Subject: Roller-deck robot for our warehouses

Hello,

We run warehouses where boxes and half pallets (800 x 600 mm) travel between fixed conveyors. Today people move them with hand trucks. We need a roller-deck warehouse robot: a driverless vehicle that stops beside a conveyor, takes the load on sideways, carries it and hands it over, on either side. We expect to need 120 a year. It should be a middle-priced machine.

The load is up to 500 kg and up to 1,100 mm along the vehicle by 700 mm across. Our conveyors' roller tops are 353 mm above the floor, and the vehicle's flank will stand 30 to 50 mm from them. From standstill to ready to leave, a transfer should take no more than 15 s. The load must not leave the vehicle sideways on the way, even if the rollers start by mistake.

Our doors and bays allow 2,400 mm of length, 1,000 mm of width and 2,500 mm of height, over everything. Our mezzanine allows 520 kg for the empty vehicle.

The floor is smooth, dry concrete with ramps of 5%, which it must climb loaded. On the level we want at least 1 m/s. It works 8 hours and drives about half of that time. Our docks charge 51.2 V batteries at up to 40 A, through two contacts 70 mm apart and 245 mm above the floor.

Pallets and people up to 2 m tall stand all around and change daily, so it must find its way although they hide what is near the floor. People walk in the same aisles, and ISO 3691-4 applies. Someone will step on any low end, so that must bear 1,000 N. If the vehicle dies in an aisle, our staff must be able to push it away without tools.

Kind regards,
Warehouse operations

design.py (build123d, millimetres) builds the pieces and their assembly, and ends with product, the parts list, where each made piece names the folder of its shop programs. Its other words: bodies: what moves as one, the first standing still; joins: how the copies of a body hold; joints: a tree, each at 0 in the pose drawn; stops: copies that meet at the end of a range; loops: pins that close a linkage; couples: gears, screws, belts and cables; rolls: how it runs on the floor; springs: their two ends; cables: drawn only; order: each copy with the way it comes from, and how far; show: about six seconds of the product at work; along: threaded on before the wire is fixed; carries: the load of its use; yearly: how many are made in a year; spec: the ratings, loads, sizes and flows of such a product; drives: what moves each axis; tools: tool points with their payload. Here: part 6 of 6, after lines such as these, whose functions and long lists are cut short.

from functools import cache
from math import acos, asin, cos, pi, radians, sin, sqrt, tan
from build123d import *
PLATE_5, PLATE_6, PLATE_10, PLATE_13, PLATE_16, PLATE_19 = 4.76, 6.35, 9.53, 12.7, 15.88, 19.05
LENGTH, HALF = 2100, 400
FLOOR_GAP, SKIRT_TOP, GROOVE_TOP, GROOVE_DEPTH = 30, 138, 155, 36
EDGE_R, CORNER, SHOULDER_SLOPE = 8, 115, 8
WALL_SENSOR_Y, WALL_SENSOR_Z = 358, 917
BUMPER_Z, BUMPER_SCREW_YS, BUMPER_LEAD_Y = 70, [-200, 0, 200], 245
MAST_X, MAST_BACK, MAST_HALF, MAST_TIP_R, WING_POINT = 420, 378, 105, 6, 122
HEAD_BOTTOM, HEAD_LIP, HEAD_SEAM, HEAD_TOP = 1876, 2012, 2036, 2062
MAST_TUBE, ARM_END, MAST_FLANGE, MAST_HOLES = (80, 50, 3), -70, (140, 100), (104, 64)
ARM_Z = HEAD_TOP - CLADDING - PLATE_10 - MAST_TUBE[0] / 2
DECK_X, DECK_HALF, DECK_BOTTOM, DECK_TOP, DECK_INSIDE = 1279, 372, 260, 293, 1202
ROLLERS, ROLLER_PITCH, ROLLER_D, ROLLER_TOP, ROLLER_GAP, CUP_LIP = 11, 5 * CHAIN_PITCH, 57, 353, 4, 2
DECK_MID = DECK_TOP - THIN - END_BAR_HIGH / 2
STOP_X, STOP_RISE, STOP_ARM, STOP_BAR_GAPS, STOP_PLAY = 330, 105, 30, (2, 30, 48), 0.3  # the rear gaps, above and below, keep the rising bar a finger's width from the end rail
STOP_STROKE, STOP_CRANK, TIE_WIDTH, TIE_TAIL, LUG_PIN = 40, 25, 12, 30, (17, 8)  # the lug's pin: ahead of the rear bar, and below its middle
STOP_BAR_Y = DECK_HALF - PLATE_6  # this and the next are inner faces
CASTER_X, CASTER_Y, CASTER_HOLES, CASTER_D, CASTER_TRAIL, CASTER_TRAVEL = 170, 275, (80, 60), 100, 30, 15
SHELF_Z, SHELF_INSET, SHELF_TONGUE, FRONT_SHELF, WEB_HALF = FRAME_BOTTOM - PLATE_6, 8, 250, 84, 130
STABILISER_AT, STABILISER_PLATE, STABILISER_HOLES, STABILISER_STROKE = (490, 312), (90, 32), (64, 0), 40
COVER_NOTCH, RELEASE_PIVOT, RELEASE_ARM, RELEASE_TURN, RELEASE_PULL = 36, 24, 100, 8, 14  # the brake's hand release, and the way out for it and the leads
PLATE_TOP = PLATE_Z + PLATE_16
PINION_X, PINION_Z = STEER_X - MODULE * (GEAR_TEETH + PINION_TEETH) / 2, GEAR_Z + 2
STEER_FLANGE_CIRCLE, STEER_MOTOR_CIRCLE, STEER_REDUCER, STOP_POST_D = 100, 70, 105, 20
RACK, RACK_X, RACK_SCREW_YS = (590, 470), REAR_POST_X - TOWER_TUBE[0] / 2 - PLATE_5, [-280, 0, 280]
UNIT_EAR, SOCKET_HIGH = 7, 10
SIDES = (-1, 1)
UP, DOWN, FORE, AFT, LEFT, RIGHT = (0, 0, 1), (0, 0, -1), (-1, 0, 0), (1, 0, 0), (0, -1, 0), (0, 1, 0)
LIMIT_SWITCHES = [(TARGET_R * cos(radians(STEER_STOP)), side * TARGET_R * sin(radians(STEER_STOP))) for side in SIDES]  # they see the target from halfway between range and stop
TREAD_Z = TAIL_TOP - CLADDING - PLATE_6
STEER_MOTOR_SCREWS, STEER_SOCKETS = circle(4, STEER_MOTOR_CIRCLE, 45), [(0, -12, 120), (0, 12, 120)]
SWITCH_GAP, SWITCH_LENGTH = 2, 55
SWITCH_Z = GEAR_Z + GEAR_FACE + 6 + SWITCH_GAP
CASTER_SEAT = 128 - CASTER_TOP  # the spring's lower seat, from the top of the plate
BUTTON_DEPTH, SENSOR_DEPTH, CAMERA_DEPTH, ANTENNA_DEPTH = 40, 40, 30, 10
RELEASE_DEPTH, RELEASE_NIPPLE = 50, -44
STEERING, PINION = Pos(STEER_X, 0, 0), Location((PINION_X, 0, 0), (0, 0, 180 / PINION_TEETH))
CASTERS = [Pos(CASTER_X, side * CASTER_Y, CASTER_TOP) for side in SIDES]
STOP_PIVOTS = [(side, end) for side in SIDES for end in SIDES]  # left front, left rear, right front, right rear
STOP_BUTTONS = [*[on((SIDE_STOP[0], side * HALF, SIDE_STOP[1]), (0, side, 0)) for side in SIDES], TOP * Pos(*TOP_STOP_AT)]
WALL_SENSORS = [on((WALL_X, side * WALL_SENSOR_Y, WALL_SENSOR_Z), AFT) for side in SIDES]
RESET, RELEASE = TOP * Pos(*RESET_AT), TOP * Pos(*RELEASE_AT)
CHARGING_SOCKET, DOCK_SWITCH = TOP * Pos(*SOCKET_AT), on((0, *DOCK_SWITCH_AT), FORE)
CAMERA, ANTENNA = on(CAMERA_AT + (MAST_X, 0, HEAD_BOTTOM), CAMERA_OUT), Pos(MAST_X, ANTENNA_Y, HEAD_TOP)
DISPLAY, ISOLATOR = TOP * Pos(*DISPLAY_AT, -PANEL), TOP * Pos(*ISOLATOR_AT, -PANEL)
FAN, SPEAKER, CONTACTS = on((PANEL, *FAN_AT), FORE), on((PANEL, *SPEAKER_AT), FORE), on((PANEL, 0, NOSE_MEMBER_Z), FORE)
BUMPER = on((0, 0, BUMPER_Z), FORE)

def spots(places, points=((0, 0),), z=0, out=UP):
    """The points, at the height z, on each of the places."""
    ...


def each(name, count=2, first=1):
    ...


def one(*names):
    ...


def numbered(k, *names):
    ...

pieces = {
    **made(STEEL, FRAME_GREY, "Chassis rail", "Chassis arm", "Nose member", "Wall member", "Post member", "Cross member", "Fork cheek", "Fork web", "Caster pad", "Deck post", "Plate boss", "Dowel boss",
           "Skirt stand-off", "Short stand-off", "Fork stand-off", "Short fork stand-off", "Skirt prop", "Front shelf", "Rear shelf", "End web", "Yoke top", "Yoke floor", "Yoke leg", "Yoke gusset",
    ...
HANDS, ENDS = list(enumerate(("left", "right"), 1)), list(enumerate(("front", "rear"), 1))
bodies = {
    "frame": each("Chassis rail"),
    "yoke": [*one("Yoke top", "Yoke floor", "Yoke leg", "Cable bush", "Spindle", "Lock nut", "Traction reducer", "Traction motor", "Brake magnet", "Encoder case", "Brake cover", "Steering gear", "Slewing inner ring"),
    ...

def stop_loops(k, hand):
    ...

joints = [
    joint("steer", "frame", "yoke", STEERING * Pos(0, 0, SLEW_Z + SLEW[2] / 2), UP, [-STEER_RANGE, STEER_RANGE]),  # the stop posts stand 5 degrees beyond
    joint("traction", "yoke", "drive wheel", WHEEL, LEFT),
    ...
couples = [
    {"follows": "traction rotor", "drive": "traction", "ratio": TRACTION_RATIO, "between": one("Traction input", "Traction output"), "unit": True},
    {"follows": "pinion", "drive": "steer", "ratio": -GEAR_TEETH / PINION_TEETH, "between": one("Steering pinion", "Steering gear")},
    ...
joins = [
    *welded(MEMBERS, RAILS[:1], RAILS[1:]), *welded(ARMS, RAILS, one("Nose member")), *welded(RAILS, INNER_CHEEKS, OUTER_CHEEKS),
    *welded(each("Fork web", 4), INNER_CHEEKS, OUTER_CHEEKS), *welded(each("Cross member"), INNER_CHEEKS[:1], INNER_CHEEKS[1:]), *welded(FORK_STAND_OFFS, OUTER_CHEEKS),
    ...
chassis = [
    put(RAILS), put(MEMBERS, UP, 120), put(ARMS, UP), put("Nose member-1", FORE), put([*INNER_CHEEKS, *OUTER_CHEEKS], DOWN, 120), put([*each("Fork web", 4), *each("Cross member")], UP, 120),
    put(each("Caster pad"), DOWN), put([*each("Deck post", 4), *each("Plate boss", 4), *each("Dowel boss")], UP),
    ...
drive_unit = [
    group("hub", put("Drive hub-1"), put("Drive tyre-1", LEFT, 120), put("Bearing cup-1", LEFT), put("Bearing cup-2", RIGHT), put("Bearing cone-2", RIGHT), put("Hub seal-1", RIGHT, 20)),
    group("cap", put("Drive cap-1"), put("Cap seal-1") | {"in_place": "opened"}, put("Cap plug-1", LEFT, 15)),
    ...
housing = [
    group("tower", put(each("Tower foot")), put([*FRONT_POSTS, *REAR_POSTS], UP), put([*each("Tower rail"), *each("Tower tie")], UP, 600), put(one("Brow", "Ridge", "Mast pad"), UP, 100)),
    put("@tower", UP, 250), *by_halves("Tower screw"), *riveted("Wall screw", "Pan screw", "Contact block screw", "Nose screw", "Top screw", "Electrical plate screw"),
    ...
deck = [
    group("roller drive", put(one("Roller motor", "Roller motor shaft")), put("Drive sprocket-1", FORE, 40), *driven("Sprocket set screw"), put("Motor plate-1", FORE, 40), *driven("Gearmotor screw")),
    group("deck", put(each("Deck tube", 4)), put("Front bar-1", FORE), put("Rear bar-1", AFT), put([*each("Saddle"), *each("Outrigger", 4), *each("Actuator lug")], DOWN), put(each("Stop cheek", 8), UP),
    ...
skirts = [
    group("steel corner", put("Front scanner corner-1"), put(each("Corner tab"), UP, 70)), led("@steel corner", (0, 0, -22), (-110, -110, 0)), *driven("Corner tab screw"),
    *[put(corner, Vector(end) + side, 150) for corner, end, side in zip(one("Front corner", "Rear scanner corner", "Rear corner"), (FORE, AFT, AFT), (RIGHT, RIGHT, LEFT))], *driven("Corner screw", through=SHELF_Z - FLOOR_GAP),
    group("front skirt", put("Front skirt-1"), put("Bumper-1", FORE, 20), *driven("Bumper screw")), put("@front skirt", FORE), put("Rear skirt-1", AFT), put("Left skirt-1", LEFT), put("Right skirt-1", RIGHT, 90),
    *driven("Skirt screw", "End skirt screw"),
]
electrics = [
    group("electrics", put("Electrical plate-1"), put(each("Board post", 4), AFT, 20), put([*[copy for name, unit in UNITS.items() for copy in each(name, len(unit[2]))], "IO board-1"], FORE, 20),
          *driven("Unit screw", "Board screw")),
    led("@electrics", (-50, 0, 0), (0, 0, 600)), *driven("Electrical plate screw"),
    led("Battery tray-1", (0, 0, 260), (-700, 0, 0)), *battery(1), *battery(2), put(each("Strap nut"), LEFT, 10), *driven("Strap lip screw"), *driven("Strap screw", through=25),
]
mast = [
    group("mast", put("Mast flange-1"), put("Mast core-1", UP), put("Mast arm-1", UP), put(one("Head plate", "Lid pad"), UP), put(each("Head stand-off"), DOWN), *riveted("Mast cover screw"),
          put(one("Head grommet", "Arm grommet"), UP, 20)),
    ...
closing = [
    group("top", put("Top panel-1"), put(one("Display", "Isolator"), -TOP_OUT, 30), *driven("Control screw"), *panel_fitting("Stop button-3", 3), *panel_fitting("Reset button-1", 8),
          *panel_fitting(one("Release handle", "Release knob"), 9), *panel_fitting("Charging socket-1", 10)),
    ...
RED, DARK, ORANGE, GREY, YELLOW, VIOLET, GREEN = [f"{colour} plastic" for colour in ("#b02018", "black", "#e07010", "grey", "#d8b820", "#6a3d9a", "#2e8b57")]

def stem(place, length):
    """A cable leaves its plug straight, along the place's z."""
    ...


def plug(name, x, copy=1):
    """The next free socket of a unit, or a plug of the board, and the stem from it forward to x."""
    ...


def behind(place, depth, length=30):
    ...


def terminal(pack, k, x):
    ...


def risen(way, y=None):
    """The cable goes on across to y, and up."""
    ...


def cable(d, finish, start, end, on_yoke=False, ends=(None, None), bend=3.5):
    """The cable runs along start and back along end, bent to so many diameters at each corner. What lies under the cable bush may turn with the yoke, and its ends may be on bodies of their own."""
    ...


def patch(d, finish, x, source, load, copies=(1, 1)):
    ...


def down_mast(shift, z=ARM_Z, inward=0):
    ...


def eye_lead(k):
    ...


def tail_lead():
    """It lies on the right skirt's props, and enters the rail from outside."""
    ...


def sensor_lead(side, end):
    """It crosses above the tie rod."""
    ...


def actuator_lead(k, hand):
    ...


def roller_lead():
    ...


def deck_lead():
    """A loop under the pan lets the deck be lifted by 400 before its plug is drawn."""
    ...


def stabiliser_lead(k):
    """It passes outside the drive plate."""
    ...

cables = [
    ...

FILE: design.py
    *[cable(d, finish, stem(Pos(PINION_X, 0, PLATE_TOP + STEER_REDUCER + SOCKET_HIGH) * Pos(*socket), 120), plug("Steering drive", 400))
      for d, finish, socket in zip((8, 6), (ORANGE, GREEN), STEER_SOCKETS)],
    *[cable(4, GREY, risen(stem(place, 20), side * 30), plug("Steering drive", 420)) for side, place in zip(SIDES, spots(STEERING, LIMIT_SWITCHES, SWITCH_Z + SWITCH_LENGTH))],
    cable(7, ORANGE, roller_lead(), plug("Roller drive", 475)),
    cable(9, GREY, deck_lead(), plug("deck", 470)),
    *[actuator_lead(*hand) for hand in HANDS],

    *[sensor_lead(*corner) for corner in STOP_PIVOTS],
    cable(5, YELLOW, risen(eye_lead(0)), plug("Safety controller", 410)),
    cable(5, YELLOW, tail_lead(), plug("Safety controller", 450)),
    cable(4, YELLOW, risen([*behind(BUMPER * Pos(BUMPER_LEAD_Y, 0), 6, 24), (FRONT_SHELF + 8, BUMPER_LEAD_Y - 55, BUMPER_Z)], 0), plug("Safety controller", 420)),
    *[cable(5, YELLOW, [*behind(button, BUTTON_DEPTH), button.position + Vector(-60, -side * 140, 15)], plug("Safety controller", 460)) for side, button in zip(SIDES, STOP_BUTTONS)],
    cable(5, YELLOW, behind(STOP_BUTTONS[2], BUTTON_DEPTH), plug("Safety controller", 430)),
    cable(4, YELLOW, behind(RESET, BUTTON_DEPTH), plug("Safety controller", 440)),
    cable(4, YELLOW, behind(RELEASE * Pos(7, 0), RELEASE_DEPTH), plug("Safety controller", 446)),
    cable(4, YELLOW, behind(CHARGING_SOCKET * Pos(7, 0), BUTTON_DEPTH, 45), plug("Safety controller", 436)),
    *[cable(5, YELLOW, stabiliser_lead(k), plug("Safety controller", 424)) for k, _ in HANDS],
    cable(5, VIOLET, terminal(2, 2, 368), terminal(1, 3, 368)),
    cable(5, VIOLET, terminal(1, 2, 365), plug("Computer", 420)),
    patch(5, VIOLET, 500, "Computer", "Roller drive"),
    patch(5, VIOLET, 490, "Roller drive", "Traction drive"),
    patch(5, VIOLET, 485, "Traction drive", "Steering drive"),
    patch(5, VIOLET, 508, "Steering drive", "CAN"),
    patch(5, GREEN, 486, "Network switch", "Computer"),
    patch(5, GREEN, 500, "Network switch", "Safety controller"),
    patch(5, GREEN, 510, "Network switch", "Radio"),
    cable(6, GREEN, [(MAST_X, 0, HEAD_TOP), (MAST_X, 0, ARM_Z), *down_mast(0)], plug("Network switch", 462)),
    cable(5, GREEN, [*behind(CAMERA, CAMERA_DEPTH, 24), (MAST_X - 6, ARM_END, ARM_Z - 10), *down_mast(-6, ARM_Z - 10)], plug("Network switch", 475)),
    cable(4, DARK, [*behind(ANTENNA, ANTENNA_DEPTH, 32), *down_mast(6, HEAD_TOP - ANTENNA_DEPTH - 32)], plug("Radio", 470)),
    cable(5, GREY, behind(DISPLAY, 30 + SOCKET_HIGH, 25), plug("Computer", 470)),
    cable(4, GREY, risen(behind(FAN, 25, 50), 16), plug("fan", 430)),
    cable(4, GREY, risen(behind(SPEAKER, 40, 35), -16), plug("sounder", 410)),
    cable(4, GREY, [*behind(WALL_SENSORS[0], SENSOR_DEPTH, 40), (RACK_X - 90, -RACK[0] / 2, WALL_SENSOR_Z)], plug("left sensor", 452)),
    cable(4, GREY, behind(WALL_SENSORS[1], SENSOR_DEPTH, 45), plug("right sensor", 555)),
]

# The load is a box or half pallet of up to 1100 along the rollers and 700 across, which stands between the raised stops. The deck is not for a 1200 x 800 pallet.
PAYLOAD = 500
product = {
    "name": "Roller-deck warehouse robot",
    "yearly": 120,
    "pieces": pieces,
    "bodies": bodies,
    "joins": joins,
    "joints": joints,
    "loops": [loop for hand in HANDS for loop in stop_loops(*hand)],
    "couples": couples,
    "stops": [*[{"joint": f"{hand} caster travel", "at": end, "between": numbered(k, "Caster slide", "Caster plate")} for k, hand in HANDS for end in (0, CASTER_TRAVEL)],
              *[{"joint": f"{hand} stop", "at": end, "between": numbered(k, "Actuator rod", "Stop actuator")} for k, hand in HANDS for end in (0, STOP_STROKE)],
              *[{"joint": f"{hand} stabiliser", "at": end, "between": numbered(k, "Stabiliser rod", "Stabiliser")} for k, hand in HANDS for end in (0, STABILISER_STROKE)],
              *[{"joint": "brake release", "at": end, "between": one("Release knob", "Release handle")} for end in (0, RELEASE_PULL)]],
    "springs": [{"copy": f"Caster spring-{k}", "from": ["frame", list((CASTERS[k - 1] * Pos(0, 0, -6)).position)], "to": [f"{hand} caster slide", list((CASTERS[k - 1] * Pos(0, 0, CASTER_SEAT)).position)]} for k, hand in HANDS],
    "rolls": {"along": list(FORE), "driven_by": "traction",
              "wheels": [["traction", "Drive tyre-1"], *[[f"{hand} load wheel", f"Load tyre-{k}"] for k, hand in HANDS], *[[f"{hand} caster wheel", f"Caster wheel-{k}"] for k, hand in HANDS]]},
    "drives": [
        {"joint": "traction", "by": one("Traction motor", "Traction rotor"), "rated": 100, "peak": 160, "speed": 552, "brake": True},  # loaded on a slope of 5%, it needs 83
        {"joint": "steer", "by": one("Steering motor", "Steering rotor"), "rated": 100, "peak": 200, "speed": 45},
        {"joint": "rollers", "by": one("Roller motor", "Roller motor shaft"), "rated": 25, "peak": 37.5, "speed": 360, "brake": True},  # at the rollers, 20 Nm and 75 rpm
        # Load stops and stabilisers are held by their self-locking screws
        *[{"joint": f"{hand} stop", "by": numbered(k, "Stop actuator", "Actuator rod"), "rated": 500, "peak": 500, "speed": 15, "brake": True} for k, hand in HANDS],
        *[{"joint": f"{hand} stabiliser", "by": numbered(k, "Stabiliser", "Stabiliser rod"), "rated": 1000, "peak": 1000, "speed": 10, "brake": True} for k, hand in HANDS],
    ],
    "tools": [{"on": "Deck tube-2", "at": [DECK_X, 0, ROLLER_TOP], "payload_kg": PAYLOAD}],
    "carries": [{"on": each("Roller tube", ROLLERS), "newtons": round(PAYLOAD * 9.81)}],
    "cables": cables,
    "order": chassis + drive_unit + housing + deck + skirts + electrics + mast + closing,
    "show": [
        {"move": {"left stop": STOP_STROKE, "right stop": STOP_STROKE}, "seconds": 0.8},
        {"move": {"traction": 270}, "seconds": 1.5},
        {"move": {"steer": 90}, "seconds": 0.8},
        {"move": {"steer": 0, "left stop": 0, "left stabiliser": FLOOR_GAP, "right stabiliser": FLOOR_GAP}, "seconds": 0.8},
        {"move": {"rollers": 720}, "seconds": 2, "steady": True},
    ],
    "spec": {"size": [None, None, 2253], "grams": 420000, "volts": 51.2, "watts": 2100, "run_hours": 8,
             # The rollers' peak push, all on one arm of a load stop; and a person who steps on the tail's end
             "loads": [{"on": "Load stop-1", "newtons": 1050, "way": list(LEFT), "at": [DECK_X + STOP_X - STOP_RISE + STOP_ARM, -STOP_BAR_Y, DECK_MID]},
                       {"on": "Tail tread-1", "newtons": 1000, "way": list(DOWN), "at": [LENGTH - CORNER, HALF - 70, TREAD_Z + PLATE_6]}]},
}
